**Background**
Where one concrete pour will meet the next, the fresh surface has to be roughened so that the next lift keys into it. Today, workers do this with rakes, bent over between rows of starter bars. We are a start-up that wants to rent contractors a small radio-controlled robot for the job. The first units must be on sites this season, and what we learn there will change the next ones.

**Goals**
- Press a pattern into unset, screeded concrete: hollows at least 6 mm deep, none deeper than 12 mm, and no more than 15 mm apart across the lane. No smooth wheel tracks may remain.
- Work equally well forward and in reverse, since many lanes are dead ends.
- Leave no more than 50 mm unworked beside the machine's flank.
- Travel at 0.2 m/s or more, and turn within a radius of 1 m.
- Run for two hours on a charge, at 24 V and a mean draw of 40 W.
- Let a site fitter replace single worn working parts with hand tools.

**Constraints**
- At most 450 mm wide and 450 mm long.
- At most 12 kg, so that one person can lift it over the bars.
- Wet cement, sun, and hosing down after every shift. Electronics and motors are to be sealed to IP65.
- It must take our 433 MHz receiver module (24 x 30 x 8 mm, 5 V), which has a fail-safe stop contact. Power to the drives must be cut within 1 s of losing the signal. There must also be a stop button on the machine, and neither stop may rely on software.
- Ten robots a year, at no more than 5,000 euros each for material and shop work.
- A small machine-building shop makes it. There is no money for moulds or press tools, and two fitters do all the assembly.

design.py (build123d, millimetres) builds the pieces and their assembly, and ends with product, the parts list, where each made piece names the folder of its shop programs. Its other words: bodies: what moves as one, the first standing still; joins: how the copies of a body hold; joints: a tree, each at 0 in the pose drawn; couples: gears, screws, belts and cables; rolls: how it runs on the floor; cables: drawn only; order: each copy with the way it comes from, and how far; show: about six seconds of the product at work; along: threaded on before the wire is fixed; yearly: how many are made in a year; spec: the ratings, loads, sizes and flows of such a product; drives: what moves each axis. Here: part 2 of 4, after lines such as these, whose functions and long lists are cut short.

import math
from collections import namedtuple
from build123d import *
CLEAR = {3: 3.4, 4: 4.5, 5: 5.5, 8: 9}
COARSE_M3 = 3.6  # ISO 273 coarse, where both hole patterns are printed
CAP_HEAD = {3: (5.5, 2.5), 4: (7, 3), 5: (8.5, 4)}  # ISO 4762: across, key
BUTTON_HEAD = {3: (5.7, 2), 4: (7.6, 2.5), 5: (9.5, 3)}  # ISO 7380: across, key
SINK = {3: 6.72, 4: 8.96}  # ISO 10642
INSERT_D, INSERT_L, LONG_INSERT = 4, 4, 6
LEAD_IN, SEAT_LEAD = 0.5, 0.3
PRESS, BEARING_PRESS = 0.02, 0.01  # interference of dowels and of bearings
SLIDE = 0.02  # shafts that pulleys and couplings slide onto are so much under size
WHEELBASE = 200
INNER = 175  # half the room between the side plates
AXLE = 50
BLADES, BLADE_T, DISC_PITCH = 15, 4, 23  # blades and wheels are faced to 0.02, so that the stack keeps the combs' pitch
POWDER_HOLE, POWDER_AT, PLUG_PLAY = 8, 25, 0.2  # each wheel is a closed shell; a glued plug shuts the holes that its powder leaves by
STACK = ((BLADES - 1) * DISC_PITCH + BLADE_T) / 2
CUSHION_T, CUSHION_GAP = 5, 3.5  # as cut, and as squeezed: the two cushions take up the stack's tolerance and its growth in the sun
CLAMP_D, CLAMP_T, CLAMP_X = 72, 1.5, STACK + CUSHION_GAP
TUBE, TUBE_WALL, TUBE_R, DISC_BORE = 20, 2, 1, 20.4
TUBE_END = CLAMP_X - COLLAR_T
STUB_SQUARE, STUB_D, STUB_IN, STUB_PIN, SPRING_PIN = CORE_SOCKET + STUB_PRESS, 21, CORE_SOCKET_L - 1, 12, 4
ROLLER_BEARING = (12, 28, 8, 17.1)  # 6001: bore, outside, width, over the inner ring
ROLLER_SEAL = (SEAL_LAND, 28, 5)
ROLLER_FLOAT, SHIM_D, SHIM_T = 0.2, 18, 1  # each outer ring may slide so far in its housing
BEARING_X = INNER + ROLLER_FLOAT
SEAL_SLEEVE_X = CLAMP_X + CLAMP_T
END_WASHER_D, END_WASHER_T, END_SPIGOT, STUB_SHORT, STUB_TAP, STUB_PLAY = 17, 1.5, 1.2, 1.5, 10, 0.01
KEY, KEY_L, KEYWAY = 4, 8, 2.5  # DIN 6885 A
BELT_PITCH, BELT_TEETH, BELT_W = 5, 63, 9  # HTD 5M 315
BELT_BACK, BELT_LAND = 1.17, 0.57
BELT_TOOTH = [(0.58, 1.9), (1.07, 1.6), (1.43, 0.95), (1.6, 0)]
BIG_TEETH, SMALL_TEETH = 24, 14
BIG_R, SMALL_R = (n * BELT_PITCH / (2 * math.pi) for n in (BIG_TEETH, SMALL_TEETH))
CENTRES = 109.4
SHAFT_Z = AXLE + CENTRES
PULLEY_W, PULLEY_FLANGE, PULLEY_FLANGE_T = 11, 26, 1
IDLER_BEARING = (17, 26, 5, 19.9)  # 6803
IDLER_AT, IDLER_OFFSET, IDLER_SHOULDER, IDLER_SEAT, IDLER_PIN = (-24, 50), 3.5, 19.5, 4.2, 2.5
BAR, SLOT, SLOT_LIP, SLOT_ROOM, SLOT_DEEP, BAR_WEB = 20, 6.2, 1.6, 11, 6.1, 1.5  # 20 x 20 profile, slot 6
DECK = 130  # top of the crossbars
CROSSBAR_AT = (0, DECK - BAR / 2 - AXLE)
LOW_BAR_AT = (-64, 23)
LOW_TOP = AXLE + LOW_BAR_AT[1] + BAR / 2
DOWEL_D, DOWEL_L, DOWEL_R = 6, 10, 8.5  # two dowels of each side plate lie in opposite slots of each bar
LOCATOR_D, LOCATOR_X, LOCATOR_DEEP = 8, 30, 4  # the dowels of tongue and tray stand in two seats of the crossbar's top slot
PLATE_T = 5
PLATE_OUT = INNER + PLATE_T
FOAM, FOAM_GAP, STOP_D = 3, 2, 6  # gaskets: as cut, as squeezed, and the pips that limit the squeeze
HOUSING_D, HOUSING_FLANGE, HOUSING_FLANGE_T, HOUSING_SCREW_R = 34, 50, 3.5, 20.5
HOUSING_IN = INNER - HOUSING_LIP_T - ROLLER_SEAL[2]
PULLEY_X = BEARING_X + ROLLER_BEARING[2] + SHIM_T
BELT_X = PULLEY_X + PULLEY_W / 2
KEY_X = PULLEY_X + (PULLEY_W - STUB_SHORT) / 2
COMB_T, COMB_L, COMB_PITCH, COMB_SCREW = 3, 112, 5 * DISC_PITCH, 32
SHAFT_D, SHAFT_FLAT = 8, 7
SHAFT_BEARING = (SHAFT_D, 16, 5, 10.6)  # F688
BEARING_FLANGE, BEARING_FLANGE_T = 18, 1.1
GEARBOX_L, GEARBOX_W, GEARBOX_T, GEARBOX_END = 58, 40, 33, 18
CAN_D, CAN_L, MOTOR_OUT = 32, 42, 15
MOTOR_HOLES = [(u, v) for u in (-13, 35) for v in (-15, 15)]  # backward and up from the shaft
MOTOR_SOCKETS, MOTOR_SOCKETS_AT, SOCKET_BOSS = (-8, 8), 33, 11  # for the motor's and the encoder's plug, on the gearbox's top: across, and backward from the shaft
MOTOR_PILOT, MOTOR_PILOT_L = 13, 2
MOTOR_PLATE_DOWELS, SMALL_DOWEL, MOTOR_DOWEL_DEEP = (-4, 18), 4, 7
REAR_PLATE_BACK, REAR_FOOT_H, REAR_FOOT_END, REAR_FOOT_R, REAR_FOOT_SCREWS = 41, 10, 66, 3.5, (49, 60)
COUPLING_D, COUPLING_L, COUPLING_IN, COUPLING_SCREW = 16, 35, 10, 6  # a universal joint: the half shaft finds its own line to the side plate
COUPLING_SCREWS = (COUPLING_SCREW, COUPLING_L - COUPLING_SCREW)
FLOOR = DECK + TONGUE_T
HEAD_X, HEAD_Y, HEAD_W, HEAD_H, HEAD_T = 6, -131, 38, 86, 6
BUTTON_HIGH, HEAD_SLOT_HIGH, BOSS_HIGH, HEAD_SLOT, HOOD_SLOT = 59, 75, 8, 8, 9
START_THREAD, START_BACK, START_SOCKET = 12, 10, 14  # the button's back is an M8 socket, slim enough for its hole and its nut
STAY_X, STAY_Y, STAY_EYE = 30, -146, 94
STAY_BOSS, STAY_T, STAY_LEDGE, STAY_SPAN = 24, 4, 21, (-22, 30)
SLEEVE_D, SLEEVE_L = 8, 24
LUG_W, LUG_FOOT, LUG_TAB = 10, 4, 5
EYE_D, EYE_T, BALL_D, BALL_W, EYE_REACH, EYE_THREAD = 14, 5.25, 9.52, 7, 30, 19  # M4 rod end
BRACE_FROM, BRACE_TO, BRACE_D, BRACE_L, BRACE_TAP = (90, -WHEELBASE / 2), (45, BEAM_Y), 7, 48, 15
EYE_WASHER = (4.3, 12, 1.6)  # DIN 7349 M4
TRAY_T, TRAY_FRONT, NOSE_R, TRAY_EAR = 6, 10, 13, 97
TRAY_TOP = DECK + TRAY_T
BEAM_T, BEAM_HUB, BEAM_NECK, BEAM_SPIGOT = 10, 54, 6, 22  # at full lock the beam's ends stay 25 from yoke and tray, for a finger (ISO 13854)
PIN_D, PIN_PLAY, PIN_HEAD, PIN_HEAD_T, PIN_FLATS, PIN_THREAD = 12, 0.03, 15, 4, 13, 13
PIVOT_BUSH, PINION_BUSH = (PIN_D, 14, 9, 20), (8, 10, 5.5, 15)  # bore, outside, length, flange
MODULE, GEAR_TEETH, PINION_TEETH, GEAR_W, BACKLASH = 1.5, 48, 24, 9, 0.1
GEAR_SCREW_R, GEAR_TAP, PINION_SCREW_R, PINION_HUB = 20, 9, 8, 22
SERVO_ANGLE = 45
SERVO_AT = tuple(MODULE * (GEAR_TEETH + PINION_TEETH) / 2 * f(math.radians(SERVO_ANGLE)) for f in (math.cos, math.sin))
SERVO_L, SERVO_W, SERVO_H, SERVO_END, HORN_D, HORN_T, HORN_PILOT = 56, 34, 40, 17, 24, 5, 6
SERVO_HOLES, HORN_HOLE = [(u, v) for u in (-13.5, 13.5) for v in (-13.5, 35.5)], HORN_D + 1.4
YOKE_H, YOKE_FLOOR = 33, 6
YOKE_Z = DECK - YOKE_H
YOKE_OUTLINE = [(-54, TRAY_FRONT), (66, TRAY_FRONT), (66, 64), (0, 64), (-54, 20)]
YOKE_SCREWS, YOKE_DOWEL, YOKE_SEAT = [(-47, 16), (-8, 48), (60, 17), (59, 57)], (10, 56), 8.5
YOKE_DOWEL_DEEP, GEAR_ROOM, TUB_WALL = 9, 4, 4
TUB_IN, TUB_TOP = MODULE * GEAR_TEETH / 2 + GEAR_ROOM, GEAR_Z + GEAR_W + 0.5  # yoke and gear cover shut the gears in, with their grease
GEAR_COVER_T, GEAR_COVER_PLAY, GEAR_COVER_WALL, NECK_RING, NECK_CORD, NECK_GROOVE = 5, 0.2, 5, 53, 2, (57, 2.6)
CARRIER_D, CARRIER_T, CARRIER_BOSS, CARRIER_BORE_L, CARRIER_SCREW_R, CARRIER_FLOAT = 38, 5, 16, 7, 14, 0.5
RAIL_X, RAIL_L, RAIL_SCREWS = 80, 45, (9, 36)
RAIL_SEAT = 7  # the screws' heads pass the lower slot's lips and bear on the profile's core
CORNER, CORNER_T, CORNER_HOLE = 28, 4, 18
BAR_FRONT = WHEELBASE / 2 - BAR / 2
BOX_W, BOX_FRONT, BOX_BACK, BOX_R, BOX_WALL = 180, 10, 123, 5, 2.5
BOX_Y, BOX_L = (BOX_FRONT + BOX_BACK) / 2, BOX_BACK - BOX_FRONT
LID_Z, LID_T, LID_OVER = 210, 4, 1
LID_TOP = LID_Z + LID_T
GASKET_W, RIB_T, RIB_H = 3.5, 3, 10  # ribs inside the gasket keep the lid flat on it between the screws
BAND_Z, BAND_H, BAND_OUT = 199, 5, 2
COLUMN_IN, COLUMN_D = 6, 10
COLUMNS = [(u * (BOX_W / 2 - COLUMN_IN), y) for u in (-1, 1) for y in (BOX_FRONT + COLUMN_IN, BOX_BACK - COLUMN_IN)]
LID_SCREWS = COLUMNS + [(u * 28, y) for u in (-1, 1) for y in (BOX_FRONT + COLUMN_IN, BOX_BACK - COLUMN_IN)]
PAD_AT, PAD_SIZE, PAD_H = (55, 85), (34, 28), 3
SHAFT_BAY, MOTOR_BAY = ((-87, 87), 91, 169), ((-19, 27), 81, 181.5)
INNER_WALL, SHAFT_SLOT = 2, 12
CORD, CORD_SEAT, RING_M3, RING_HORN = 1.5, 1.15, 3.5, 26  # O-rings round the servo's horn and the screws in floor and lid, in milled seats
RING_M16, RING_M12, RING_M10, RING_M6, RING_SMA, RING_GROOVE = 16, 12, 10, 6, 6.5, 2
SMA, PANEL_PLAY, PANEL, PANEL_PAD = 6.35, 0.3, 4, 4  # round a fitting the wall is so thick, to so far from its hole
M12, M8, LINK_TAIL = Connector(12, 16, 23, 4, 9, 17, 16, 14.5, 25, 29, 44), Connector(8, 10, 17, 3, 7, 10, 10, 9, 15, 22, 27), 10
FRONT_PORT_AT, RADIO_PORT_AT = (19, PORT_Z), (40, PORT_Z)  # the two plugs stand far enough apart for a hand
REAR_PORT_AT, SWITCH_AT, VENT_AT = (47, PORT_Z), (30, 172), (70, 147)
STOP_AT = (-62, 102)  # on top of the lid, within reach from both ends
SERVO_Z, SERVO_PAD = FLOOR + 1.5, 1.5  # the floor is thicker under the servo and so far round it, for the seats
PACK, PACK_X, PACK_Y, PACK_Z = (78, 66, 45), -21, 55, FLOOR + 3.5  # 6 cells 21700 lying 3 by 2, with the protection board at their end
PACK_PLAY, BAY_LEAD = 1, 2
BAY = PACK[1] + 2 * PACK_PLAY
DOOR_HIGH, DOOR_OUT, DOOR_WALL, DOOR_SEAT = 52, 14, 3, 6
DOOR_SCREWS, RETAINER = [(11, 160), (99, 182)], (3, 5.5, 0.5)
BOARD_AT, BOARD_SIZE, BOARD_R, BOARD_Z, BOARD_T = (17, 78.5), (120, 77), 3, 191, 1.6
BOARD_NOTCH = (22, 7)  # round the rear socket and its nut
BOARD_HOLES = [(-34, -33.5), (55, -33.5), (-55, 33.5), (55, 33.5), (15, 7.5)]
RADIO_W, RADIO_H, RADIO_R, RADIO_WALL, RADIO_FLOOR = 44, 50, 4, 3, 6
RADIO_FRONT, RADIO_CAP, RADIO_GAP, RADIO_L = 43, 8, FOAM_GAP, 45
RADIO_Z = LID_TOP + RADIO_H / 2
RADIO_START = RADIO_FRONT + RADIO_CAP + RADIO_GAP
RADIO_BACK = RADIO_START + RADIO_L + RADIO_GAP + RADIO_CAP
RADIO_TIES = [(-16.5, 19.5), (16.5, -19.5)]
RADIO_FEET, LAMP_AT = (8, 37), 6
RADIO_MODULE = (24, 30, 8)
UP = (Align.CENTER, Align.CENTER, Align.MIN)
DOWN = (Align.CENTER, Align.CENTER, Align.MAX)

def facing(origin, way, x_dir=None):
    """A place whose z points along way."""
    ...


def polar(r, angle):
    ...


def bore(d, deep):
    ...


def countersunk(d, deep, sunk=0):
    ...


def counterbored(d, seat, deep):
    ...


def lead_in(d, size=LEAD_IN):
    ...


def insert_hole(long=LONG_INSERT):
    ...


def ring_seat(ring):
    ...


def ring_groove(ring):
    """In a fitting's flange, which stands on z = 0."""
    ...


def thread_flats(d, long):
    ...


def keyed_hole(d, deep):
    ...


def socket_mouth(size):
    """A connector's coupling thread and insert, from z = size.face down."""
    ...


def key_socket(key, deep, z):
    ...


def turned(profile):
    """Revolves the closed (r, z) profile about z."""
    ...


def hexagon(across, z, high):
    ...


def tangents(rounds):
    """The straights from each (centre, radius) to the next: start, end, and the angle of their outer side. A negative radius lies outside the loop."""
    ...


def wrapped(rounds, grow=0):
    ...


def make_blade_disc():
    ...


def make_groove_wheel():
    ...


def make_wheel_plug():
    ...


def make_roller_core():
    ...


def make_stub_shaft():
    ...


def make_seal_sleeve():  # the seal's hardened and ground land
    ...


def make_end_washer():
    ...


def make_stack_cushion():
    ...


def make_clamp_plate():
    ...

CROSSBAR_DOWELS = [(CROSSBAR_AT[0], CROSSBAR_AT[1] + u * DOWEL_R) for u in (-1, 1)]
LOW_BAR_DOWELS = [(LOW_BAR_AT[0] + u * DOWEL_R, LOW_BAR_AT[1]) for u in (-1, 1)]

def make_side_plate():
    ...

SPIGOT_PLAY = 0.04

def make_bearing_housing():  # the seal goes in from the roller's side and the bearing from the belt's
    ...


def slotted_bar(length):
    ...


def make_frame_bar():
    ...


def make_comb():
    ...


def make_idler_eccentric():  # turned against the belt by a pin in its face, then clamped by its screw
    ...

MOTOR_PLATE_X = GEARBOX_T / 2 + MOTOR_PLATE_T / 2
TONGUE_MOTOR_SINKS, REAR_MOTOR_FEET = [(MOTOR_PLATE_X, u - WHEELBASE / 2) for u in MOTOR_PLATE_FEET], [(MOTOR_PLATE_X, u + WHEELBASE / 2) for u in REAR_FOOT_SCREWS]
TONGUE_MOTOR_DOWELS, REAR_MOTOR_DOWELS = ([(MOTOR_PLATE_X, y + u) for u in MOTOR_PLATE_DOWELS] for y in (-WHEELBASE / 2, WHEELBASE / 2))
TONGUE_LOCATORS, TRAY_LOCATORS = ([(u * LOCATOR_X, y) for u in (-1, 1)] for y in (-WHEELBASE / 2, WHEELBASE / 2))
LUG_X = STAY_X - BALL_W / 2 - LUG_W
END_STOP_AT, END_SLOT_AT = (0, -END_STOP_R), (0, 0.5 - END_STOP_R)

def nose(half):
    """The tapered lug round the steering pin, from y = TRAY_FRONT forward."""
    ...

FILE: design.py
YOKE_ROOMS = [((0, 0), 2 * TUB_IN), (SERVO_AT, MODULE * PINION_TEETH + 2 * GEAR_ROOM)]
CARRIER_HOLE, CARRIER_HOLES = CARRIER_BOSS + 2 * CARRIER_FLOAT, [polar(CARRIER_SCREW_R, a) for a in range(SERVO_ANGLE, 360, 120)]
CARRIER_TAPS = [(SERVO_AT[0] + u, SERVO_AT[1] + v) for u, v in CARRIER_HOLES]


def yoke_block():
    with BuildSketch() as block:
        Polygon(*YOKE_OUTLINE, align=None)
        fillet(block.vertices(), 2)
    return block.sketch


def make_yoke():  # lower half of the steering fork, and the gears' tub
    with BuildPart() as yoke:
        extrude(yoke_block(), amount=YOKE_H)
        with BuildSketch() as tub:
            add(yoke_block())
            Circle(TUB_IN + TUB_WALL)
            fillet([v for v in tub.vertices() if abs(math.hypot(v.X, v.Y) - TUB_IN - TUB_WALL) < 0.01 and abs(v.Y - TRAY_FRONT) < 0.01], 7)
        extrude(amount=TUB_TOP - YOKE_Z)
        for at, d in YOKE_ROOMS:
            with Locations((*at, YOKE_H)):
                bore(d, YOKE_H - YOKE_FLOOR)
        for spots, d in (([(0, 0)], PIN_D), ([END_STOP_AT], DOWEL_D - PRESS), ([SERVO_AT], CARRIER_HOLE), (CARRIER_TAPS, 4)):
            with Locations(*[(*at, YOKE_FLOOR) for at in spots]):
                bore(d, YOKE_FLOOR)
        with Locations((0, 0, YOKE_FLOOR)):
            lead_in(PIN_D, SEAT_LEAD)
        with Locations((*YOKE_DOWEL, YOKE_H)):
            bore(SMALL_DOWEL + PRESS, YOKE_DOWEL_DEEP)
        with Locations(*[facing((*at, 0), (0, 0, -1)) for at in YOKE_SCREWS]):
            counterbored(4, YOKE_SEAT, YOKE_H)
    return yoke.part


def make_gear_cover():
    """Lies on the tub's rim; behind, a wall rises from it to the tray and shuts the pinion's room."""
    inside, rear = TUB_IN - GEAR_COVER_PLAY, (Align.CENTER, Align.MIN)
    with BuildPart() as cover:
        with BuildSketch():
            Circle(TUB_IN + TUB_WALL)
            with Locations((0, TRAY_FRONT - GEAR_COVER_PLAY)):
                Rectangle(3 * TUB_IN, TUB_IN, align=rear, mode=Mode.SUBTRACT)
            Circle(inside)
        extrude(amount=GEAR_COVER_T)
        with BuildSketch():
            Circle(inside)
            Circle(TUB_IN - GEAR_COVER_WALL, mode=Mode.SUBTRACT)
            with Locations((0, TRAY_FRONT)):
                Rectangle(3 * TUB_IN, TUB_IN, align=rear, mode=Mode.INTERSECT)
        extrude(amount=DECK - TUB_TOP)
        with Locations((0, 0, GEAR_COVER_T)):
            bore(BEAM_HUB + 3 * GEAR_COVER_PLAY, GEAR_COVER_T)
        with Locations((0, 0, (GEAR_COVER_T + NECK_GROOVE[1]) / 2)):
            bore(*NECK_GROOVE)
    return cover.part


CARRIER_PROFILE = [(CARRIER_BOSS / 2 - LEAD_IN, YOKE_FLOOR), (CARRIER_BOSS / 2, YOKE_FLOOR - LEAD_IN), (CARRIER_BOSS / 2, 0), (CARRIER_D / 2, 0), (CARRIER_D / 2, -CARRIER_T)]


def make_pinion_carrier():
    with BuildPart() as carrier:
        turned([(0, YOKE_FLOOR), *CARRIER_PROFILE, (0, -CARRIER_T)])
        with Locations((0, 0, YOKE_FLOOR)):
            bore(PINION_BUSH[1], CARRIER_BORE_L)
            lead_in(PINION_BUSH[1], SEAT_LEAD)
        with Locations(*CARRIER_HOLES):
            bore(4 + 2 * CARRIER_FLOAT, CARRIER_T)
    return carrier.part


SERVO_SCREWS = [(SERVO_AT[0] + u, SERVO_AT[1] + v) for u, v in SERVO_HOLES]
RAIL_TAPS = [(u * RAIL_X, BAR_FRONT - z) for u in (-1, 1) for z in RAIL_SCREWS]
TRAY_EARS = [(u * TRAY_EAR, WHEELBASE / 2) for u in (-1, 1)]
TRAY_WINDOWS = [((-48, 70), (38, 30)), ((-56, 106), (32, 20)), ((56, 106), (32, 20))]  # the last two drain the box's recess
TRAY_TAIL, TRAY_SPUR = 135, 16  # under the rear gearbox, and under its plate's foot


def make_tray():
    with BuildPart() as tray:
        with BuildSketch():
            with Locations((0, BOX_Y)):
                RectangleRounded(BOX_W, BOX_L, BOX_R)
            with Locations((0, WHEELBASE / 2)):
                RectangleRounded(2 * TRAY_EAR + 14, BAR, 3)
            with Locations((sum(MOTOR_BAY[0]) / 2, TRAY_TAIL)):
                RectangleRounded(MOTOR_BAY[0][1] - MOTOR_BAY[0][0], TRAY_TAIL - WHEELBASE / 2, 3, align=(Align.CENTER, Align.MAX))
            with Locations((MOTOR_PLATE_X, WHEELBASE / 2)):
                RectangleRounded(TRAY_SPUR, REAR_FOOT_END + 1, 3, align=(Align.CENTER, Align.MIN))
            add(nose(20))
            for at, size in TRAY_WINDOWS:
                with Locations(at):
                    RectangleRounded(*size, 5, mode=Mode.SUBTRACT)
            Circle(PIN_D / 2, mode=Mode.SUBTRACT)
            with Locations(SERVO_AT):
                Circle(HORN_HOLE / 2, mode=Mode.SUBTRACT)
            with Locations(*YOKE_SCREWS, *REAR_MOTOR_FEET):
                Circle(4 / 2, mode=Mode.SUBTRACT)
            with Locations(*RAIL_TAPS):
                Circle(5 / 2, mode=Mode.SUBTRACT)
            with Locations(YOKE_DOWEL, *REAR_MOTOR_DOWELS):
                Circle((SMALL_DOWEL - PRESS) / 2, mode=Mode.SUBTRACT)
            with Locations(*TRAY_LOCATORS):
                Circle((LOCATOR_D - PRESS) / 2, mode=Mode.SUBTRACT)
            with Locations(*TRAY_EARS):
                Circle(CLEAR[4] / 2, mode=Mode.SUBTRACT)
        extrude(amount=TRAY_T)
        with Locations((0, 0, TRAY_T)):
            lead_in(PIN_D, SEAT_LEAD)
        with Locations(*[facing((*at, 0), (0, 0, -1)) for at in SERVO_SCREWS + COLUMNS]):
            countersunk(3, TRAY_T)
    return tray.part


def make_box_rail():
    with BuildPart() as rail:
        slotted_bar(RAIL_L)
        with Locations(*[facing((0, -BAR / 2, z), (0, -1, 0)) for z in RAIL_SCREWS]):
            counterbored(5, RAIL_SEAT, BAR)
    return rail.part


# ================================================================ control box; its pieces keep the robot's x and y
BOARD_POSTS = [(BOARD_AT[0] + u, BOARD_AT[1] + v) for u, v in BOARD_HOLES]
DOOR_Z = PACK_Z + DOOR_HIGH / 2
FLOOR_HOLES = [([SERVO_AT], HORN_HOLE, RING_HORN), (SERVO_SCREWS, CLEAR[3], RING_M3)]  # places, hole, its O-ring's bore
MOUTH = (BAY + 2 * BAY_LEAD, DOOR_HIGH + 2 * BAY_LEAD)
FRONT_PORT, RADIO_PORT = (facing((x, BOX_FRONT, z), (0, -1, 0), (1, 0, 0)) for x, z in (FRONT_PORT_AT, RADIO_PORT_AT))
REAR_PORT = facing((REAR_PORT_AT[0], BOX_BACK, REAR_PORT_AT[1]), (0, 1, 0), (-1, 0, 0))
STOP = Pos(*STOP_AT, LID_TOP)
VENT = facing((VENT_AT[0], SHAFT_BAY[1], VENT_AT[1]), (0, 1, 0), (1, 0, 0))
SWITCH = facing((BOX_W / 2, *SWITCH_AT), (1, 0, 0), (0, 0, 1))


def make_control_box():
    side, high, floor = BOX_W / 2, LID_Z - FOAM_GAP - TRAY_TOP, FLOOR - TRAY_TOP
    up = lambda z: z - TRAY_TOP
    roof, inside_back = up(PACK_Z) + PACK[2] + PACK_PLAY, BOX_BACK - BOX_WALL
    with BuildPart() as box:
        with BuildSketch(), Locations((0, BOX_Y)):
            RectangleRounded(BOX_W, BOX_L, BOX_R)
        extrude(amount=high)
        with BuildSketch(Plane.XY.offset(up(BAND_Z))), Locations((0, BOX_Y)):
            RectangleRounded(BOX_W + 2 * BAND_OUT, BOX_L + 2 * BAND_OUT, BOX_R + BAND_OUT)
        extrude(amount=BAND_H)
        with BuildSketch(Plane.XY.offset(floor)):
            with Locations((0, BOX_Y)):
                Rectangle(BOX_W - 2 * BOX_WALL, BOX_L - 2 * BOX_WALL)
            with Locations(*COLUMNS):
                RectangleRounded(COLUMN_D, COLUMN_D, 3, mode=Mode.SUBTRACT)
        extrude(amount=high, mode=Mode.SUBTRACT)
        with BuildSketch(Plane.XY.offset(up(BAND_Z))), Locations(*LID_SCREWS[len(COLUMNS):]):
            RectangleRounded(COLUMN_D, COLUMN_D - 1, 3)
        extrude(amount=high - up(BAND_Z))
        with Locations(*[(*at, high) for at in LID_SCREWS]):
            Cylinder(STOP_D / 2, FOAM_GAP, align=UP)
        # the battery's bay: floor, three walls, a bridge that holds the pack down, and a mouth that leads it in
        with Locations((BOX_WALL - side, PACK_Y, floor)):
            Box(side - BOX_WALL + PACK_X + INNER_WALL, BAY + 2 * INNER_WALL, roof - floor, align=(Align.MIN, Align.CENTER, Align.MIN))
        with Locations((PACK_X + INNER_WALL, PACK_Y, roof)):
            Box(18, BAY + 2 * INNER_WALL, 1.5, align=(Align.MAX, Align.CENTER, Align.MIN))
        with Locations((PACK_X, PACK_Y, up(PACK_Z))):
            Box(side - BOX_WALL + PACK_X, BAY, roof - up(PACK_Z), align=(Align.MAX, Align.CENTER, Align.MIN), mode=Mode.SUBTRACT)
        with Locations((-side, PACK_Y, up(DOOR_Z))):
            Box(2 * BOX_WALL, BAY, DOOR_HIGH, mode=Mode.SUBTRACT)
        with BuildSketch(Plane.YZ.offset(-side)), Locations((PACK_Y, up(DOOR_Z))):
            Rectangle(*MOUTH)
        extrude(amount=BAY_LEAD, taper=45, mode=Mode.SUBTRACT)
        for x, y in BOARD_POSTS:
            with Locations((x, y, floor)):
                Cylinder(3.75, up(BOARD_Z) - floor, align=UP)
            with Locations((x, y, up(BOARD_Z))):
                insert_hole()
        # the rear drive's recess: its walls, then its room between two legs, and a slot for each half shaft
        for (left, right), front, top in (SHAFT_BAY, MOTOR_BAY):
            with Locations((left - INNER_WALL, front - INNER_WALL, 0)):
                Box(right - left + 2 * INNER_WALL, inside_back - front + INNER_WALL, up(top) + INNER_WALL, align=Align.MIN)
        for (left, right), front, top in (SHAFT_BAY, MOTOR_BAY):
            with BuildSketch():
                with Locations((left, front)):
                    Rectangle(right - left, BOX_BACK - front, align=Align.MIN)
                with Locations(*[(u * side, BOX_BACK) for u in (-1, 1)]):
                    RectangleRounded(2 * COLUMN_IN + COLUMN_D, 2 * COLUMN_IN + COLUMN_D, 3, mode=Mode.SUBTRACT)
            extrude(amount=up(top), mode=Mode.SUBTRACT)
        with BuildSketch(Plane.YZ), Locations((WHEELBASE / 2, 0)):
            SlotCenterToCenter(2 * up(SHAFT_Z), SHAFT_SLOT, rotation=90)
        extrude(amount=side, both=True, mode=Mode.SUBTRACT)
        with Locations(*[facing((-side, y, up(z)), (-1, 0, 0)) for y, z in DOOR_SCREWS]):
            Cylinder(4, LONG_INSERT + 4, align=DOWN)
            insert_hole()
        with Locations(*[(*at, up(LID_Z)) for at in LID_SCREWS], *[facing((*at, 0), (0, 0, -1)) for at in COLUMNS]):
            insert_hole()
        # M16 fixing threads of the two M12 sockets, M10 of the M8 socket, M6 vent, M12 toggle switch
        for places, d in (((FRONT_PORT, REAR_PORT), M12.fixing), ((RADIO_PORT,), M8.fixing)):
            with Locations(*[Pos(0, 0, -TRAY_TOP) * place for place in places]):
                Cylinder(d / 2 + PANEL_PAD, PANEL, align=DOWN)
                keyed_hole(d, PANEL)
        with Locations(Pos(0, 0, -TRAY_TOP) * VENT):
            Cylinder(6 / 2 + PANEL_PAD, PANEL, align=DOWN)
            bore(6 + PANEL_PLAY, PANEL)
        with Locations(Pos(0, 0, -TRAY_TOP) * SWITCH):
            keyed_hole(12, BOX_WALL)
        with Locations((SERVO_AT[0], SERVO_AT[1] + SERVO_L / 2 - SERVO_END, 0)):
            Box(SERVO_W + 2 * SERVO_PAD, SERVO_L + 2 * SERVO_PAD, up(SERVO_Z), align=UP)
        for spots, hole, ring in FLOOR_HOLES:
            with Locations(*[(*at, up(SERVO_Z)) for at in spots]):
                bore(hole, up(SERVO_Z))
                ring_seat(ring)
    return box.part


def make_lid_gasket():
    with BuildPart() as gasket:
        with BuildSketch():
            with Locations((0, BOX_Y)):
                RectangleRounded(BOX_W, BOX_L, BOX_R)
                Rectangle(BOX_W - 2 * GASKET_W, BOX_L - 2 * GASKET_W, mode=Mode.SUBTRACT)
            with Locations(*LID_SCREWS):
                Circle(COLUMN_D / 2 + 0.5)
                Circle(STOP_D / 2 + 0.2, mode=Mode.SUBTRACT)
        extrude(amount=FOAM)
    return gasket.part


RADIO_SCREWS = [(0, RADIO_START + u) for u in RADIO_FEET]


def make_lid():
    with BuildPart() as lid:
        with BuildSketch(), Locations((0, BOX_Y)):
            RectangleRounded(BOX_W + 2 * LID_OVER, BOX_L + 2 * LID_OVER, BOX_R + 3 * LID_OVER)
        extrude(amount=LID_T)
        fillet(lid.faces().sort_by(Axis.Z)[-1].edges(), 1.5)
        with BuildSketch(Plane.XY.offset(LID_T)), Locations(PAD_AT):  # a low raised pad
            RectangleRounded(*PAD_SIZE, 3)
        extrude(amount=PAD_H)
        fillet(lid.faces().sort_by(Axis.Z)[-1].edges(), 1)
        with BuildSketch(), Locations(PAD_AT):
            RectangleRounded(PAD_SIZE[0] - 5, PAD_SIZE[1] - 5, 1)
        extrude(amount=LID_T + PAD_H - 2.5, mode=Mode.SUBTRACT)
        with BuildSketch():
            with Locations((0, BOX_Y)):
                across, along = (size - 2 * GASKET_W - 0.4 for size in (BOX_W, BOX_L))
                Rectangle(across, along)
                Rectangle(across - 2 * RIB_T, along - 2 * RIB_T, mode=Mode.SUBTRACT)
            with Locations(*LID_SCREWS):
                Rectangle(COLUMN_D + 3, COLUMN_D + 3, mode=Mode.SUBTRACT)
        extrude(amount=-RIB_H)
        with Locations((0, 0, LID_T)):
            with Locations(*LID_SCREWS):
                countersunk(3, LID_T)
                bore(COARSE_M3, LID_T)
            with Locations(*RADIO_SCREWS):
                bore(CLEAR[3], LID_T)
                ring_seat(RING_M3)
        with Locations((*STOP_AT, LID_T)):
            keyed_hole(M12.fixing, LID_T)  # 16 mm stop button
    return lid.part


DOOR_EARS = [(PACK_Y - y, z - DOOR_Z) for y, z in DOOR_SCREWS]
DOOR_SIZE = (MOUTH[0] + 2 * DOOR_WALL, MOUTH[1] + 2 * DOOR_WALL)
DOOR_EAR, DOOR_FOOT, RETAINER_POCKET = 9, 7.8, (5.8, 1.5)


def make_battery_door():
    """x forward, y up, z out of the box's left wall. The ears' feet limit the gasket's squeeze; a washer in each keeps its screw in the door."""
    with BuildPart() as door:
        with BuildSketch(Plane.XY.offset(FOAM_GAP)):
            RectangleRounded(*DOOR_SIZE, DOOR_WALL)
        extrude(amount=DOOR_OUT - FOAM_GAP)
        fillet(door.faces().sort_by(Axis.Z)[-1].edges(), 1.5)
        with BuildSketch(Plane.XY.offset(FOAM_GAP)):
            for u, v in DOOR_EARS:
                SlotCenterPoint((u - math.copysign(DOOR_EAR / 2, u), v), (u, v), DOOR_EAR)
        extrude(amount=DOOR_SEAT - FOAM_GAP)
        with Locations(*DOOR_EARS):
            Cylinder(DOOR_FOOT / 2, FOAM_GAP, align=UP)
        with Locations(*[facing((*at, 0), (0, 0, -1)) for at in DOOR_EARS]):
            bore(CLEAR[3], DOOR_SEAT)
            bore(*RETAINER_POCKET)
        Box(*MOUTH, DOOR_OUT - 2, align=UP, mode=Mode.SUBTRACT)
    return door.part


def make_door_gasket():
    with BuildPart() as gasket:
        with BuildSketch():
            RectangleRounded(*DOOR_SIZE, DOOR_WALL)
            Rectangle(*MOUTH, mode=Mode.SUBTRACT)
        extrude(amount=FOAM)
    return gasket.part


PACK_PAD = (40, 30, 4)  # squeezed to 3 by the door


def make_pack_pad():
    with BuildPart() as pad:
        with BuildSketch():
            RectangleRounded(*PACK_PAD[:2], 3)
        extrude(amount=PACK_PAD[2])
    return pad.part


BOARD_NOTCH_X = REAR_PORT_AT[0] - BOARD_AT[0]


def make_control_board():
    with BuildPart() as board:
        with BuildSketch() as flat:
            RectangleRounded(*BOARD_SIZE, BOARD_R)
            with Locations((BOARD_NOTCH_X, BOARD_SIZE[1] / 2)):
                Rectangle(*BOARD_NOTCH, align=(Align.CENTER, Align.MAX), mode=Mode.SUBTRACT)
            fillet([v for v in flat.vertices() if abs(v.X - BOARD_NOTCH_X) < BOARD_NOTCH[0] / 2 + 0.1], 2)
            with Locations(*BOARD_HOLES):
                Circle(3.2 / 2, mode=Mode.SUBTRACT)
        extrude(amount=BOARD_T)
    return board.part


# ================================================================ receiver; x across, y up, z forward
def radio_section(floor=RADIO_WALL):
    with BuildSketch() as section:
        RectangleRounded(RADIO_W, RADIO_H, RADIO_R)
        with Locations((0, (floor - RADIO_WALL) / 2)):
            RectangleRounded(RADIO_W - 2 * RADIO_WALL, RADIO_H - RADIO_WALL - floor, 1, mode=Mode.SUBTRACT)
        with Locations(*RADIO_TIES):
            Circle(5)
    return section.sketch


def make_receiver_shell():
    with BuildPart() as shell:
        extrude(radio_section(RADIO_FLOOR), amount=-RADIO_L)
        with Locations(*[(*at, RADIO_GAP) for at in RADIO_TIES]):
            Cylinder(STOP_D / 2, RADIO_L + 2 * RADIO_GAP, align=DOWN)
            bore(CLEAR[3], RADIO_L + 2 * RADIO_GAP)
        with Locations(*[facing((0, -RADIO_H / 2, -z), (0, -1, 0)) for z in RADIO_FEET]):
            bore(INSERT_D, RADIO_FLOOR - 1)
        with Locations(facing((0, RADIO_H / 2, -LAMP_AT), (0, 1, 0))):
            bore(3.1, RADIO_WALL)
    return shell.part


def receiver_cap(way):
    extrude(radio_section(), amount=way * RADIO_CAP)
    with BuildSketch(Plane.XY.offset(way * RADIO_CAP)) as face:
        RectangleRounded(RADIO_W, RADIO_H, RADIO_R)
    extrude(face.sketch, amount=-way * RADIO_WALL)


def make_receiver_front_cap():
    with BuildPart() as cap:
        receiver_cap(1)
        fillet(cap.faces().sort_by(Axis.Z)[-1].edges(), 1.5)
        with Locations((0, 0, RADIO_CAP)):
            keyed_hole(M12.fixing, RADIO_WALL)  # M16 fixing thread of the M12 socket
        with Locations(*[facing((*at, 0), (0, 0, -1)) for at in RADIO_TIES]):
            insert_hole(INSERT_L)
    return cap.part


def make_receiver_rear_cap():
    with BuildPart() as cap:
        receiver_cap(-1)
        fillet(cap.faces().sort_by(Axis.Z)[0].edges(), 1.5)
        with Locations(facing((0, 0, -RADIO_CAP), (0, 0, -1), (1, 0, 0))):
            keyed_hole(SMA, RADIO_WALL)  # SMA bulkhead
        with Locations(*[facing((*at, -RADIO_CAP), (0, 0, -1)) for at in RADIO_TIES]):
            counterbored(3, RADIO_CAP - 2, RADIO_CAP)
    return cap.part


def make_receiver_gasket():
    with BuildPart() as gasket:
        extrude(radio_section(), amount=FOAM)
        with Locations(*[(*at, FOAM) for at in RADIO_TIES]):
            bore(STOP_D + 0.4, FOAM)
    return gasket.part


# ================================================================ standard parts
def screw_shank(d, length):
    turned([(0, 0), (d / 2, 0), (d / 2, 0.12 * d - length), (0.38 * d, -length), (0, -length)])


def make_cap_screw(d, length):
    across, key = CAP_HEAD[d]
    with BuildPart() as screw:
        screw_shank(d, length)
        turned([(0, 0), (across / 2, 0), (across / 2, 0.9 * d), (across / 2 - 0.1 * d, d), (0, d)])
        key_socket(key, 0.55 * d, d)
    return screw.part


def make_button_screw(d, length):
    across, key = BUTTON_HEAD[d]
    with BuildPart() as screw:
        screw_shank(d, length)
        with BuildSketch(Plane.XZ):
            with BuildLine():
                Polyline((0.38 * d, 0.55 * d), (0, 0.55 * d), (0, 0), (across / 2, 0), (across / 2, 0.08 * d))
                RadiusArc((across / 2, 0.08 * d), (0.38 * d, 0.55 * d), -1.1 * d)
            make_face()
        revolve(axis=Axis.Z)
        key_socket(key, 0.33 * d, 0.55 * d)
    return screw.part


def make_countersunk_screw(d, length):
    with BuildPart() as screw:
        screw_shank(d, length)
        Cone(d / 2, SINK[d] / 2, (SINK[d] - d) / 2, align=DOWN)
        key_socket(BUTTON_HEAD[d][1], 0.44 * d, 0)
    return screw.part


def make_set_screw(d, length):
    with BuildPart() as screw:
        screw_shank(d, length)
        key_socket(d / 2, 0.39 * length, 0)
    return screw.part


def make_ring(inside, outside, high, align=UP):
    with BuildPart() as ring:
        Cylinder(outside / 2, high, align=align)
        Cylinder(inside / 2, high, align=align, mode=Mode.SUBTRACT)
    return ring.part


def make_nut(d, across, high):
    with BuildPart() as nut:
        hexagon(across, 0, high)
        Cylinder(d / 2, high, align=UP, mode=Mode.SUBTRACT)
    return nut.part


def make_lock_nut():
    with BuildPart() as nut:
        hexagon(13, 0, 6.8)
        turned([(0, 6.8), (6.1, 6.8), (5.2, 9.2), (0, 9.2)])
        Cylinder(4, 10, align=UP, mode=Mode.SUBTRACT)
    return nut.part


def make_dowel(d, length):
    with BuildPart() as dowel:
        Cylinder(d / 2, length, align=UP)
        chamfer(dowel.edges().filter_by(GeomType.CIRCLE), d / 10)
    return dowel.part


def make_spring_pin():
    with BuildPart() as pin:
        Cylinder(SPRING_PIN / 2, TUBE)
        chamfer(pin.edges().filter_by(GeomType.CIRCLE), 0.3)
        Cylinder(1.2, TUBE, mode=Mode.SUBTRACT)
        with Locations((2, 0, 0)):
            Box(2, 0.4, TUBE, mode=Mode.SUBTRACT)
    return pin.part


def make_key():
    with BuildPart() as key:
        with BuildSketch():
            SlotOverall(KEY_L, KEY)
        extrude(amount=KEY)
    return key.part


def make_slot_nut(d):
    """Its shoulders lie on z = 0, under the lips of a slot that runs along x; the sprung ball presses on the slot's floor."""
    with BuildPart() as nut:
        with BuildSketch(Plane.YZ.offset(-4)):
            Polygon((-5, 0), (-5, -2.1), (-4, -3.1), (4, -3.1), (5, -2.1), (5, 0), (2.9, 0), (2.9, 1.3), (-2.9, 1.3), (-2.9, 0), align=None)
        extrude(amount=11.5)
        with Locations((5, 0, SLOT_LIP - SLOT_DEEP + 1.8)):
            Sphere(1.8)
        Cylinder(d / 2, 10, mode=Mode.SUBTRACT)
    return nut.part


def make_coupling():
    middle, fork = COUPLING_L / 2, 7
    with BuildPart() as coupling:
        Cylinder(COUPLING_D / 2, COUPLING_L, align=UP)
        with Locations((0, 0, middle)), PolarLocations(COUPLING_D / 2, 4, 45):
            Box(fork, 2, 10, mode=Mode.SUBTRACT)
        with Locations((0, 0, COUPLING_L), facing((0, 0, 0), (0, 0, -1))):
            bore(SHAFT_D, COUPLING_IN + 1)
            lead_in(SHAFT_D)
        with Locations(*[facing((COUPLING_D / 2, 0, z), (1, 0, 0)) for z in COUPLING_SCREWS]):
            bore(4, COUPLING_D / 2)
    return coupling.part


def make_vent():
    with BuildPart() as vent:
        turned([(0, -7), (2.6, -7), (3, -6.6), (3, 0), (6.5, 0), (6.5, 2), (0, 2)])
        hexagon(10, 2, 2.5)
        ring_groove(RING_M6)
    return vent.part

def make_corner_bracket():
    """Its legs run along x and y from the origin."""
    with BuildPart() as bracket:
        with BuildSketch():
            Polygon((0, 0), (CORNER, 0), (CORNER, CORNER_T), (CORNER_T, CORNER), (0, CORNER), align=None)
        extrude(amount=BAR / 2, both=True)
        with Locations((CORNER_T, CORNER_T, 0)):
            Box(CORNER, CORNER, BAR - 5, align=(Align.MIN, Align.MIN, Align.CENTER), mode=Mode.SUBTRACT)
        with Locations(facing((CORNER_HOLE, CORNER_T, 0), (0, 1, 0)), facing((CORNER_T, CORNER_HOLE, 0), (1, 0, 0))):
            bore(CLEAR[4], CORNER_T)
    return bracket.part


def make_inner_ring(bearing):
    return make_ring(bearing[0], bearing[3], bearing[2])


def make_outer_ring(bearing, flange=0):
    with BuildPart() as ring:
        Cylinder(bearing[1] / 2, bearing[2], align=UP)
        chamfer(ring.edges().filter_by(GeomType.CIRCLE), 0.3)
        if flange:
            with Locations((0, 0, bearing[2])):
                Cylinder(flange / 2, BEARING_FLANGE_T, align=DOWN)
        Cylinder(bearing[3] / 2 + 0.2, bearing[2], align=UP, mode=Mode.SUBTRACT)
    return ring.part


def make_lip_seal(shaft, outside, wide):
    """The dust lip's side lies on z = 0."""
    r, big = shaft / 2, outside / 2
    with BuildPart() as seal:
        turned([(big - 0.3, 0), (big, 0.4), (big, wide), (big - 1.2, wide), (big - 1.2, 1.4), (r + 1.7, 1.4), (r + 1.9, 0.9 * wide), (r + 1, 0.95 * wide),
                (r, 0.72 * wide), (r + 0.9, 1.4), (r, 0.5), (r, 0.2), (r + 1.2, 0)])
    return seal.part


def make_flanged_bush(inside, outside, length, flange):
    with BuildPart() as bush:
        turned([(inside / 2, 1 - length), (outside / 2 - 0.45, 1 - length), (outside / 2, 1.8 - length), (outside / 2, 0), (flange / 2, 0), (flange / 2, 1), (inside / 2 + 0.3, 1), (inside / 2, 0.7)])
    return bush.part


def make_o_ring(inside, cord=CORD):
    with BuildPart() as ring:
        Torus((inside + cord) / 2, cord / 2)
    return ring.part


def pulley_teeth(teeth, phase, z):
    r = teeth * BELT_PITCH / (2 * math.pi) - BELT_LAND
    with BuildSketch(Plane.XY.offset(z)) as teeth_plan:
        Circle(r)
        with PolarLocations(r, teeth, phase):
            SlotOverall(2 * 2.16, 3.2, mode=Mode.SUBTRACT)
    extrude(teeth_plan.sketch, amount=PULLEY_W)


def make_roller_pulley():
    with BuildPart() as pulley:
        pulley_teeth(BIG_TEETH, 0, 0)
        Cylinder(ROLLER_BEARING[0] / 2, PULLEY_W, align=UP, mode=Mode.SUBTRACT)
        Box(ROLLER_BEARING[0] / 2 + 1.8, KEY, PULLEY_W, align=(Align.MIN, Align.CENTER, Align.MIN), mode=Mode.SUBTRACT)
    return pulley.part


DRIVE_HUB = PULLEY_X - PLATE_OUT - BEARING_FLANGE_T


def make_drive_pulley():
    with BuildPart() as pulley:
        pulley_teeth(SMALL_TEETH, 180 / SMALL_TEETH, 0)
        with Locations((0, 0, -PULLEY_FLANGE_T), (0, 0, PULLEY_W)):
            Cylinder(PULLEY_FLANGE / 2, PULLEY_FLANGE_T, align=UP)
        Cylinder(SHAFT_BEARING[3] / 2, DRIVE_HUB, align=DOWN)
        Cylinder(SHAFT_D / 2, 4 * PULLEY_W, mode=Mode.SUBTRACT)
        with Locations(facing((SMALL_R, 0, PULLEY_W / 2), (1, 0, 0))):
            bore(4, SMALL_R)
    return pulley.part


BELT_WHEELS = [((0, 0), BIG_R), ((CENTRES, 0), SMALL_R), ((IDLER_AT[1], -IDLER_AT[0]), -IDLER_BEARING[1] / 2 - BELT_BACK)]  # +x points to the drive pulley
BELT_RUNS = tangents(BELT_WHEELS)


def belt_point(s, h):
    """The point s along the belt from the bottom of the roller pulley, h outside its pitch line."""
    s = (s - BIG_R * math.radians((BELT_RUNS[0][2] - 180) % 360)) % (BELT_PITCH * BELT_TEETH)
    for (start, end, way), following, (centre, r) in zip(BELT_RUNS, BELT_RUNS[1:] + BELT_RUNS[:1], BELT_WHEELS[1:] + BELT_WHEELS[:1]):
        run, wrap = (end - start).length, abs(r) * math.radians(math.copysign(1, r) * (following[2] - way) % 360)
        if s < run:
            return start + (end - start) * (s / run) + Vector(polar(h, way))
        if s < run + wrap or following is BELT_RUNS[0]:
            return Vector(centre) + Vector(polar(r + h, way + math.degrees((s - run) / r)))
        s -= run + wrap


def make_belt():
    tooth = [(-u, deep) for u, deep in BELT_TOOTH[::-1]] + BELT_TOOTH
    with BuildPart() as belt:
        with BuildSketch():
            add(wrapped(BELT_WHEELS, BELT_BACK))
            Polygon(*[belt_point(k * BELT_PITCH + u, -BELT_LAND - deep) for k in range(BELT_TEETH) for u, deep in tooth], align=None, mode=Mode.SUBTRACT)
        extrude(amount=BELT_W / 2, both=True)
    return belt.part


GEARBOX_SOCKETS = [facing((MOTOR_SOCKETS_AT, GEARBOX_W / 2, u - GEARBOX_T / 2), (0, 1, 0), (1, 0, 0)) for u in MOTOR_SOCKETS]


def make_gearbox():
    """x backward, y up, the output along z; the mounting face lies on z = 0."""
    with BuildPart() as gearbox:
        with BuildSketch(), Locations((GEARBOX_L / 2 - GEARBOX_END, 0)):
            RectangleRounded(GEARBOX_L, GEARBOX_W, 3)
        extrude(amount=-GEARBOX_T)
        Cylinder((MOTOR_PILOT - SPIGOT_PLAY) / 2, MOTOR_PILOT_L, align=UP)
        with Locations(*GEARBOX_SOCKETS):
            Cylinder(SOCKET_BOSS / 2, M8.face, align=UP)
            socket_mouth(M8)
        Cylinder(SHAFT_D / 2 + 0.03, 4 * GEARBOX_T, mode=Mode.SUBTRACT)
        with Locations(*MOTOR_HOLES):
            bore(4, 6)
    return gearbox.part


def make_motor_can():
    with BuildPart() as can:
        with Locations(facing((GEARBOX_L - GEARBOX_END, 0, -GEARBOX_T / 2), (1, 0, 0))):
            Cylinder(CAN_D / 2, CAN_L, align=UP)
            fillet(can.faces().sort_by(Axis.X)[-1].edges(), 3)
            Cylinder(6, CAN_L + 2, align=UP)
    return can.part


def make_motor_shaft():
    end = GEARBOX_T / 2 + MOTOR_OUT
    with BuildPart() as shaft:
        Cylinder((SHAFT_D - SLIDE) / 2, 2 * end)
        chamfer(shaft.edges().filter_by(GeomType.CIRCLE), 0.4)
        with Locations(*[(SHAFT_FLAT, 0, u * (end - 6)) for u in (-1, 1)]):
            Box(SHAFT_D, SHAFT_D, 12, mode=Mode.SUBTRACT)
    return shaft.part


def make_servo_case():
    with BuildPart() as case:
        with BuildSketch(), Locations((0, SERVO_L / 2 - SERVO_END)):
            RectangleRounded(SERVO_W, SERVO_L, 2)
        extrude(amount=SERVO_H)
        with Locations(facing((0, 0, 0), (0, 0, -1))):
            bore(12.06, 8)
        with Locations(*[facing((*at, 0), (0, 0, -1)) for at in SERVO_HOLES]):
            bore(3, 6)
    return case.part


def make_servo_horn():
    with BuildPart() as horn:
        turned([(HORN_PILOT / 2, -HORN_T), (HORN_D / 2, -HORN_T), (HORN_D / 2, -0.3), (6, -0.3), (6, 7.9), (0, 7.9), (0, -2), (HORN_PILOT / 2, -2)])
        with Locations((0, 0, -0.3)), PolarLocations(PINION_SCREW_R, 4):
            bore(3, HORN_T)
    return horn.part


def make_rod_end():
    """The bore runs along y, the stud down along z."""
    with BuildPart() as eye:
        Cylinder(EYE_D / 2, EYE_T, rotation=(90, 0, 0))
        fillet(eye.edges().filter_by(GeomType.CIRCLE), 0.7)
        turned([(0, -6), (2.3, -6), (2.25, -7.5), (2, EYE_THREAD - EYE_REACH), (2, 0.5 - EYE_REACH), (1.55, -EYE_REACH), (0, -EYE_REACH)])
        Sphere(BALL_D / 2 + 0.03, mode=Mode.SUBTRACT)
    return eye.part


def make_rod_end_ball():
    with BuildPart() as ball:
        Sphere(BALL_D / 2)
        Box(BALL_D, BALL_W, BALL_D, mode=Mode.INTERSECT)
        Cylinder(2, BALL_W, rotation=(90, 0, 0), mode=Mode.SUBTRACT)
    return ball.part


def make_panel_socket(size):
    """The panel's front lies on z = 0."""
    fixing, flange, face = size.fixing / 2, size.flange / 2, size.face
    with BuildPart() as socket:
        turned([(0, -LINK_TAIL), (fixing - 0.7, -LINK_TAIL), (fixing, 0.7 - LINK_TAIL), (fixing, 0), (flange, 0), (flange, face - 1), (flange - 1, face), (0, face)])
        socket_mouth(size)
        ring_groove(size.fixing)
        thread_flats(size.fixing, LINK_TAIL)
    return socket.part


def plug_nose(size):
    r, floor = size.thread / 2, size.face - size.deep
    return [(0, size.face - 1), (r - 1.7, size.face - 1), (r - 1.7, floor), (r - 0.5, floor), (r - 0.5, floor + 1), (r - 1, floor + 1), (r - 1, size.ring), (size.body / 2, size.ring)]


def make_straight_plug(size):
    with BuildPart() as plug:
        turned([*plug_nose(size), (size.body / 2, size.long - 10), (size.body / 4 + 1, size.long - 7), (size.body / 8 + 1.5, size.long), (0, size.long)])
    return plug.part


def make_angled_plug(size):
    """Its leads leave along x."""
    r = size.body / 2
    with BuildPart() as plug:
        turned([*plug_nose(size), (r, size.bend + r), (0, size.bend + r)])
        fillet(plug.faces().sort_by(Axis.Z)[-1].edges(), r / 2)
        with Locations(facing((0, 0, size.bend), (1, 0, 0))):
            Cone(0.9 * r, 0.65 * r, size.arm, align=UP)
    return plug.part


def make_plug_ring(size):
    r, grip, low, face, end = size.thread / 2, size.grip / 2, size.face - size.deep + 1, size.face + 1, size.ring - 0.2
    with BuildPart() as ring:
        turned([(r - 0.95, low), (r, low), (r, face), (grip - 0.5, face), (grip, face + 0.5), (grip, end - 0.5), (grip - 0.5, end), (r - 0.95, end)])
    return ring.part


def make_start_button():
    back = -START_SOCKET - M8.face
    with BuildPart() as body:
        turned([(0, back), (START_BACK / 2, back), (START_BACK / 2, -START_THREAD), (6, -START_THREAD), (6, 0), (7, 0), (7, 1), (6.4, 1.5), (3, 1.5), (3, -1), (4, -1), (4, -2), (0, -2)])
        thread_flats(12, START_THREAD)
        with Locations(facing((0, 0, -START_SOCKET), (0, 0, -1))):
            socket_mouth(M8)
    return body.part


def make_start_button_cap():
    with BuildPart() as cap:
        turned([(0, -2), (3.95, -2), (3.95, -1), (2.95, -1), (2.95, 1.8), (0, 1.8)])
    return cap.part


def make_main_switch():
    """The panel's front lies on z = 0."""
    with BuildPart() as switch:
        with Locations((0, 0, -BOX_WALL)):
            Box(28, 17, 18, align=DOWN)
            Cylinder(6, 10, align=UP)
        with Locations(facing((0, 0, -BOX_WALL), (0, 0, -1), (1, 0, 0))):
            ring_groove(RING_M12)
            thread_flats(12, 10)
        with Locations((-9, 0, -BOX_WALL - 18), (9, 0, -BOX_WALL - 18)):
            Box(0.8, 6.3, 7, align=DOWN)
        with Locations((0, 0, 10 - BOX_WALL)):
            bore(6, 2)
    return switch.part


def make_main_switch_lever():
    with BuildPart() as lever:
        with Locations(Location((0, 0, 10 - BOX_WALL), (0, 12, 0))):
            Sphere(2)
            Cone(1.6, 2.5, 11, align=UP)
            with Locations((0, 0, 11)):
                Sphere(2.6)
    return lever.part


STOP_TAGS = [(u, v) for v in (-3, 3) for u in (-4, 4)]


def make_stop_button():
    with BuildPart() as body:
        turned([(0, -20), (7.5, -20), (7.5, -10), (8, -10), (8, 0), (12, 0), (12, 4), (5, 4), (5, -2), (0, -2)])
        ring_groove(RING_M16)
        thread_flats(16, 20)
        with Locations(*[(*at, -20) for at in STOP_TAGS]):
            Box(0.5, 2.8, 5, align=DOWN)
    return body.part


def make_stop_button_head():
    with BuildPart() as head:
        turned([(0, 2), (4.95, 2), (4.95, 9), (15, 9), (15, 19), (0, 19)])
        fillet(head.faces().sort_by(Axis.Z)[-1].edges(), 4)
    return head.part


PACK_SOCKET, PLUG, PLUG_NOSE, PLUG_POLES, POWER_LEAD = (10, 11, 6), (14, 10.2, 5.2), 6, (-2.5, 2.5), 2.4


def make_battery_pack():
    """Its inner end lies on x = 0; the socket stands on top at the outer end."""
    with BuildPart() as pack:
        Box(*PACK, align=(Align.MAX, Align.CENTER, Align.MIN))
        fillet(pack.edges().filter_by(Axis.X), 5)
        with Locations((-PACK[0], 0, PACK[2])):
            Box(*PACK_SOCKET, align=(Align.MIN, Align.CENTER, Align.MIN))
        with Locations((PACK_SOCKET[0] - PACK[0], 0, PACK[2] + 3)):
            Box(PLUG_NOSE, 8, 3.4, align=(Align.MAX, Align.CENTER, Align.CENTER), mode=Mode.SUBTRACT)
    return pack.part


def make_pack_plug():
    with BuildPart() as plug:
        Box(*PLUG, align=(Align.MIN, Align.CENTER, Align.CENTER))
        Box(PLUG_NOSE, 8.04, 3.44, align=(Align.MAX, Align.CENTER, Align.CENTER))
        with Locations(*[facing((PLUG[0], u, 0), (1, 0, 0)) for u in PLUG_POLES]):
            bore(POWER_LEAD, PLUG[0] + PLUG_NOSE)
    return plug.part


def make_radio_module():
    with BuildPart() as module:
        Box(*RADIO_MODULE, align=UP)
    return module.part


def make_aerial_elbow():
    """y up; the panel's front lies on z = 0."""
    with BuildPart() as elbow:
        Cylinder(SMA / 2, 8, align=DOWN)
        Cylinder(6.5, 2, align=UP)
        Cylinder(5, 15, align=UP)
        ring_groove(RING_SMA)
        thread_flats(SMA, 8)
        with Locations(facing((0, 0, 10), (0, 1, 0))):
            Cylinder(4, 10, align=UP)
    return elbow.part


def make_aerial_whip():
    with BuildPart() as whip:
        with Locations(facing((0, 10, 10), (0, 1, 0))):
            Cylinder(5.5, 29, align=UP)
        fillet(whip.faces().sort_by(Axis.Y)[-1].edges(), 4)
    return whip.part


def make_lamp():
    with BuildPart() as lamp:
        Cylinder(1.9, 1, align=UP)
        Cylinder(1.5, 5.2, align=UP)
        fillet(lamp.faces().sort_by(Axis.Z)[-1].edges(), 1.35)
        Box(3, 0.5, 4, align=DOWN)
    return lamp.part


# ================================================================ places
X, Y, Z = (1, 0, 0), (0, 1, 0), (0, 0, 1)
LEFT, FORWARD, BELOW = (-1, 0, 0), (0, -1, 0), (0, 0, -1)
FRONT, REAR = Pos(0, -WHEELBASE / 2, 0), Pos(0, WHEELBASE / 2, 0) * Rot(0, 0, 180)  # a module's +y points to the steering pin
MODULES = (FRONT, REAR)
ENDS = [(m, side) for m in MODULES for side in (1, -1)]
MOTORS = [facing((GEARBOX_T / 2, u * WHEELBASE / 2, SHAFT_Z), X, Y) for u in (-1, 1)]  # both cans point backward
SHAFT_TURN = 3 * 360 / SMALL_TEETH  # the rear cross shaft stands with its set screws toward the recess's open back
SHAFTS = (FRONT * Pos(0, 0, SHAFT_Z), REAR * Pos(0, 0, SHAFT_Z) * Rot(SHAFT_TURN, 0, 0))


def at_ends(x, *spots):
    """At all four module ends, x from the middle, z outward and x up; spots are measured from the roller's axis."""
    return [m * facing((side * x, u, AXLE + v), (side, 0, 0), Z) for m, side in ENDS for u, v in spots or [(0, 0)]]


def on_shafts(x):
    return [shaft * facing((side * x, 0, 0), (side, 0, 0), Z) for shaft in SHAFTS for side in (1, -1)]


def flat_at_ends(x, thick):
    return [m * facing((x if side > 0 else -x - thick, 0, AXLE), X, Y) for m, side in ENDS]


def on_core(m, x, quarter):
    return m * facing((x, 0, AXLE), X, Z) * Rot(0, 0, 90 * quarter + 180)


def in_slot(m, point, way=Z, along=X):
    return m * facing(Vector(point) - Vector(way) * SLOT_LIP, way, along)


def upward(z, spots):
    return [facing((*at, z), BELOW) for at in spots]


HIGH = (0, CENTRES)
WHEELS = [on_core(m, (k + 0.5) * DISC_PITCH + BLADE_T / 2 - STACK, 2 * k + 1) for m in MODULES for k in range(BLADES - 1)]
IDLERS = [p * Pos(0, 0, k * IDLER_BEARING[2]) for p in at_ends(BELT_X, IDLER_AT) for k in (-1, 0)]
LOW_Y = LOW_BAR_AT[0]
COMB_SPOTS = [(k * COMB_PITCH + u * COMB_SCREW, LOW_Y) for k in (-1, 0, 1) for u in (-1, 1)]
HEAD = facing((HEAD_X, HEAD_Y + HEAD_T, FLOOR), FORWARD, X)
HEAD_FACE = HEAD * Pos(0, 0, HEAD_T)
LUG_SCREW = (LUG_X + LUG_W / 2, LOW_Y)
EYE_Z = DECK + EYE_WASHER[2] + BALL_W / 2
BRACE_EYES = [(Vector(u * a[0], a[1], EYE_Z), Vector(u * b[0], b[1], EYE_Z)) for u in (1, -1) for a, b in ((BRACE_FROM, BRACE_TO), (BRACE_TO, BRACE_FROM))]
EYES = [facing(a, a - b, Vector(Z).cross(a - b)) for a, b in BRACE_EYES] + [facing((STAY_X, STAY_Y, STAY_EYE), BELOW, Y)]
EYE_NUTS = [eye * Pos(0, 0, BRACE_L / 2 - math.dist(BRACE_FROM, BRACE_TO) / 2) for eye in EYES[:4]] + [facing((STAY_X, STAY_Y, FLOOR - STAY_T - SLEEVE_L), BELOW, Y)]
PINION = Pos(*SERVO_AT, 0) * Rot(0, 0, 180 / PINION_TEETH)
DOOR = facing((-BOX_W / 2, PACK_Y, DOOR_Z), LEFT, FORWARD)
RADIO = facing((0, RADIO_START, RADIO_Z), FORWARD, X)
RADIO_FACE, RADIO_TAIL = RADIO * Pos(0, 0, RADIO_GAP + RADIO_CAP), facing((0, RADIO_BACK, RADIO_Z), Y, LEFT)
FRONT_PLUG, REAR_PLUG, RADIO_PLUG = FRONT_PORT * Rot(0, 0, 150), REAR_PORT * Rot(0, 0, -90), RADIO_PORT * Rot(0, 0, 70)
START_PLUG = facing((HEAD_X, HEAD_Y + START_SOCKET, FLOOR + BUTTON_HIGH), Y, LEFT)
FRONT_MOTOR_PLUGS, REAR_MOTOR_PLUGS = ([motor * socket * Rot(0, 0, -40) for socket in GEARBOX_SOCKETS] for motor in MOTORS)
CARRIER = Pos(*SERVO_AT, YOKE_Z)
BEHIND = lambda wall: Pos(0, 0, -wall) * Rot(180, 0, 0)
CORNERS = [facing((BOX_W / 2, BAR_FRONT, DECK - BAR / 2), BELOW, X), facing((-BOX_W / 2, BAR_FRONT, DECK - BAR / 2), Z, LEFT)]
CORNER_SEATS = [((u * BOX_W / 2, BAR_FRONT - CORNER_HOLE, DECK - BAR / 2), (u, 0, 0), Y) for u in (1, -1)] + [((u * (BOX_W / 2 + CORNER_HOLE), BAR_FRONT, DECK - BAR / 2), FORWARD, X) for u in (1, -1)]
SEATED = Pos(0, 0, CORD_SEAT / 2)
HERE = Location()

if __name__ == "__main__":
    def put(piece, places):
        return [place * piece for place in places]

    def floor_rings(spots, hole, ring):
        return put(make_o_ring(ring), [Pos(*at, SERVO_Z - CORD_SEAT / 2) for at in spots])

    assembly = Compound(children=[
        # rollers
        *put(make_roller_core(), [on_core(m, 0, 0) for m in MODULES]),  # Roller core
        *put(make_stub_shaft(), at_ends(TUBE_END)),  # Stub shaft
        *put(make_spring_pin(), [m * Pos(side * (TUBE_END - STUB_PIN), 0, AXLE) for m, side in ENDS]),  # Stub pin
        *put(make_blade_disc(), [on_core(m, k * DISC_PITCH - STACK, 2 * k) for m in MODULES for k in range(BLADES)]),  # Blade disc
        *put(make_groove_wheel(), WHEELS),  # Groove wheel
        *put(make_wheel_plug(), [wheel * Pos(POWDER_AT, 0) for wheel in WHEELS]),  # Wheel plug
        *put(make_stack_cushion(), at_ends(STACK - (CUSHION_T - CUSHION_GAP) / 2)),  # Stack cushion
        *put(make_clamp_plate(), at_ends(CLAMP_X)),  # Clamp plate
        *put(make_seal_sleeve(), at_ends(SEAL_SLEEVE_X)),  # Seal sleeve
        *put(make_inner_ring(ROLLER_BEARING), at_ends(BEARING_X)),  # Roller bearing inner
        *put(make_ring(ROLLER_BEARING[0], SHIM_D, SHIM_T), at_ends(PULLEY_X - SHIM_T)),  # Spacer ring
        *put(make_key(), [p * facing((ROLLER_BEARING[0] / 2 - KEYWAY, 0, 0), X, Z) for p in at_ends(KEY_X)]),  # Key
        *put(make_roller_pulley(), at_ends(PULLEY_X)),  # Roller pulley
        *put(make_end_washer(), at_ends(PULLEY_X + PULLEY_W)),  # End washer
        *put(make_countersunk_screw(4, 12), at_ends(PULLEY_X + PULLEY_W + END_WASHER_T)),  # Roller pulley screw
        # module frames
        *put(make_side_plate(), flat_at_ends(INNER, PLATE_T)),  # Side plate
        *put(make_dowel(DOWEL_D, DOWEL_L), at_ends(PLATE_OUT - DOWEL_L, *CROSSBAR_DOWELS)),  # Bar dowel
        *put(make_dowel(DOWEL_D, DOWEL_L), at_ends(PLATE_OUT - DOWEL_L, *LOW_BAR_DOWELS)),  # Low bar dowel
        *put(make_bearing_housing(), at_ends(PLATE_OUT)),  # Bearing housing
        *put(make_countersunk_screw(3, 8), [p * Pos(*polar(HOUSING_SCREW_R, a)) for p in at_ends(PLATE_OUT + HOUSING_FLANGE_T) for a in (0, 120, 240)]),  # Housing screw
        *put(make_outer_ring(ROLLER_BEARING), at_ends(BEARING_X)),  # Roller bearing outer
        *put(make_lip_seal(*ROLLER_SEAL), at_ends(HOUSING_IN)),  # Roller seal
        *put(make_outer_ring(SHAFT_BEARING, BEARING_FLANGE), at_ends(PLATE_OUT + BEARING_FLANGE_T - SHAFT_BEARING[2], HIGH)),  # Shaft bearing outer
        *put(make_frame_bar(), [m * facing((-INNER, u, AXLE + v), X, way) for m in MODULES for (u, v), way in ((CROSSBAR_AT, Y), (LOW_BAR_AT, FORWARD))]),  # Frame bar
        *put(make_cap_screw(5, 16), at_ends(PLATE_OUT, CROSSBAR_AT, LOW_BAR_AT)),  # Bar screw
        *put(make_comb(), [m * Pos(k * COMB_PITCH, LOW_Y, LOW_TOP) for m in MODULES for k in (-1, 0, 1)]),  # Comb
        *put(make_slot_nut(4), [in_slot(m, (*at, LOW_TOP)) for m in MODULES for at in COMB_SPOTS]),  # Comb nut
        *put(make_button_screw(4, 8), [m * Pos(*at, LOW_TOP + COMB_T) for m in MODULES for at in COMB_SPOTS]),  # Comb screw
        *put(make_belt(), [m * facing((side * BELT_X, 0, AXLE), X, Z) for m, side in ENDS]),  # Belt
        *put(make_idler_eccentric(), at_ends(PLATE_OUT, IDLER_AT)),  # Idler eccentric
        *put(make_inner_ring(IDLER_BEARING), IDLERS),  # Idler bearing inner
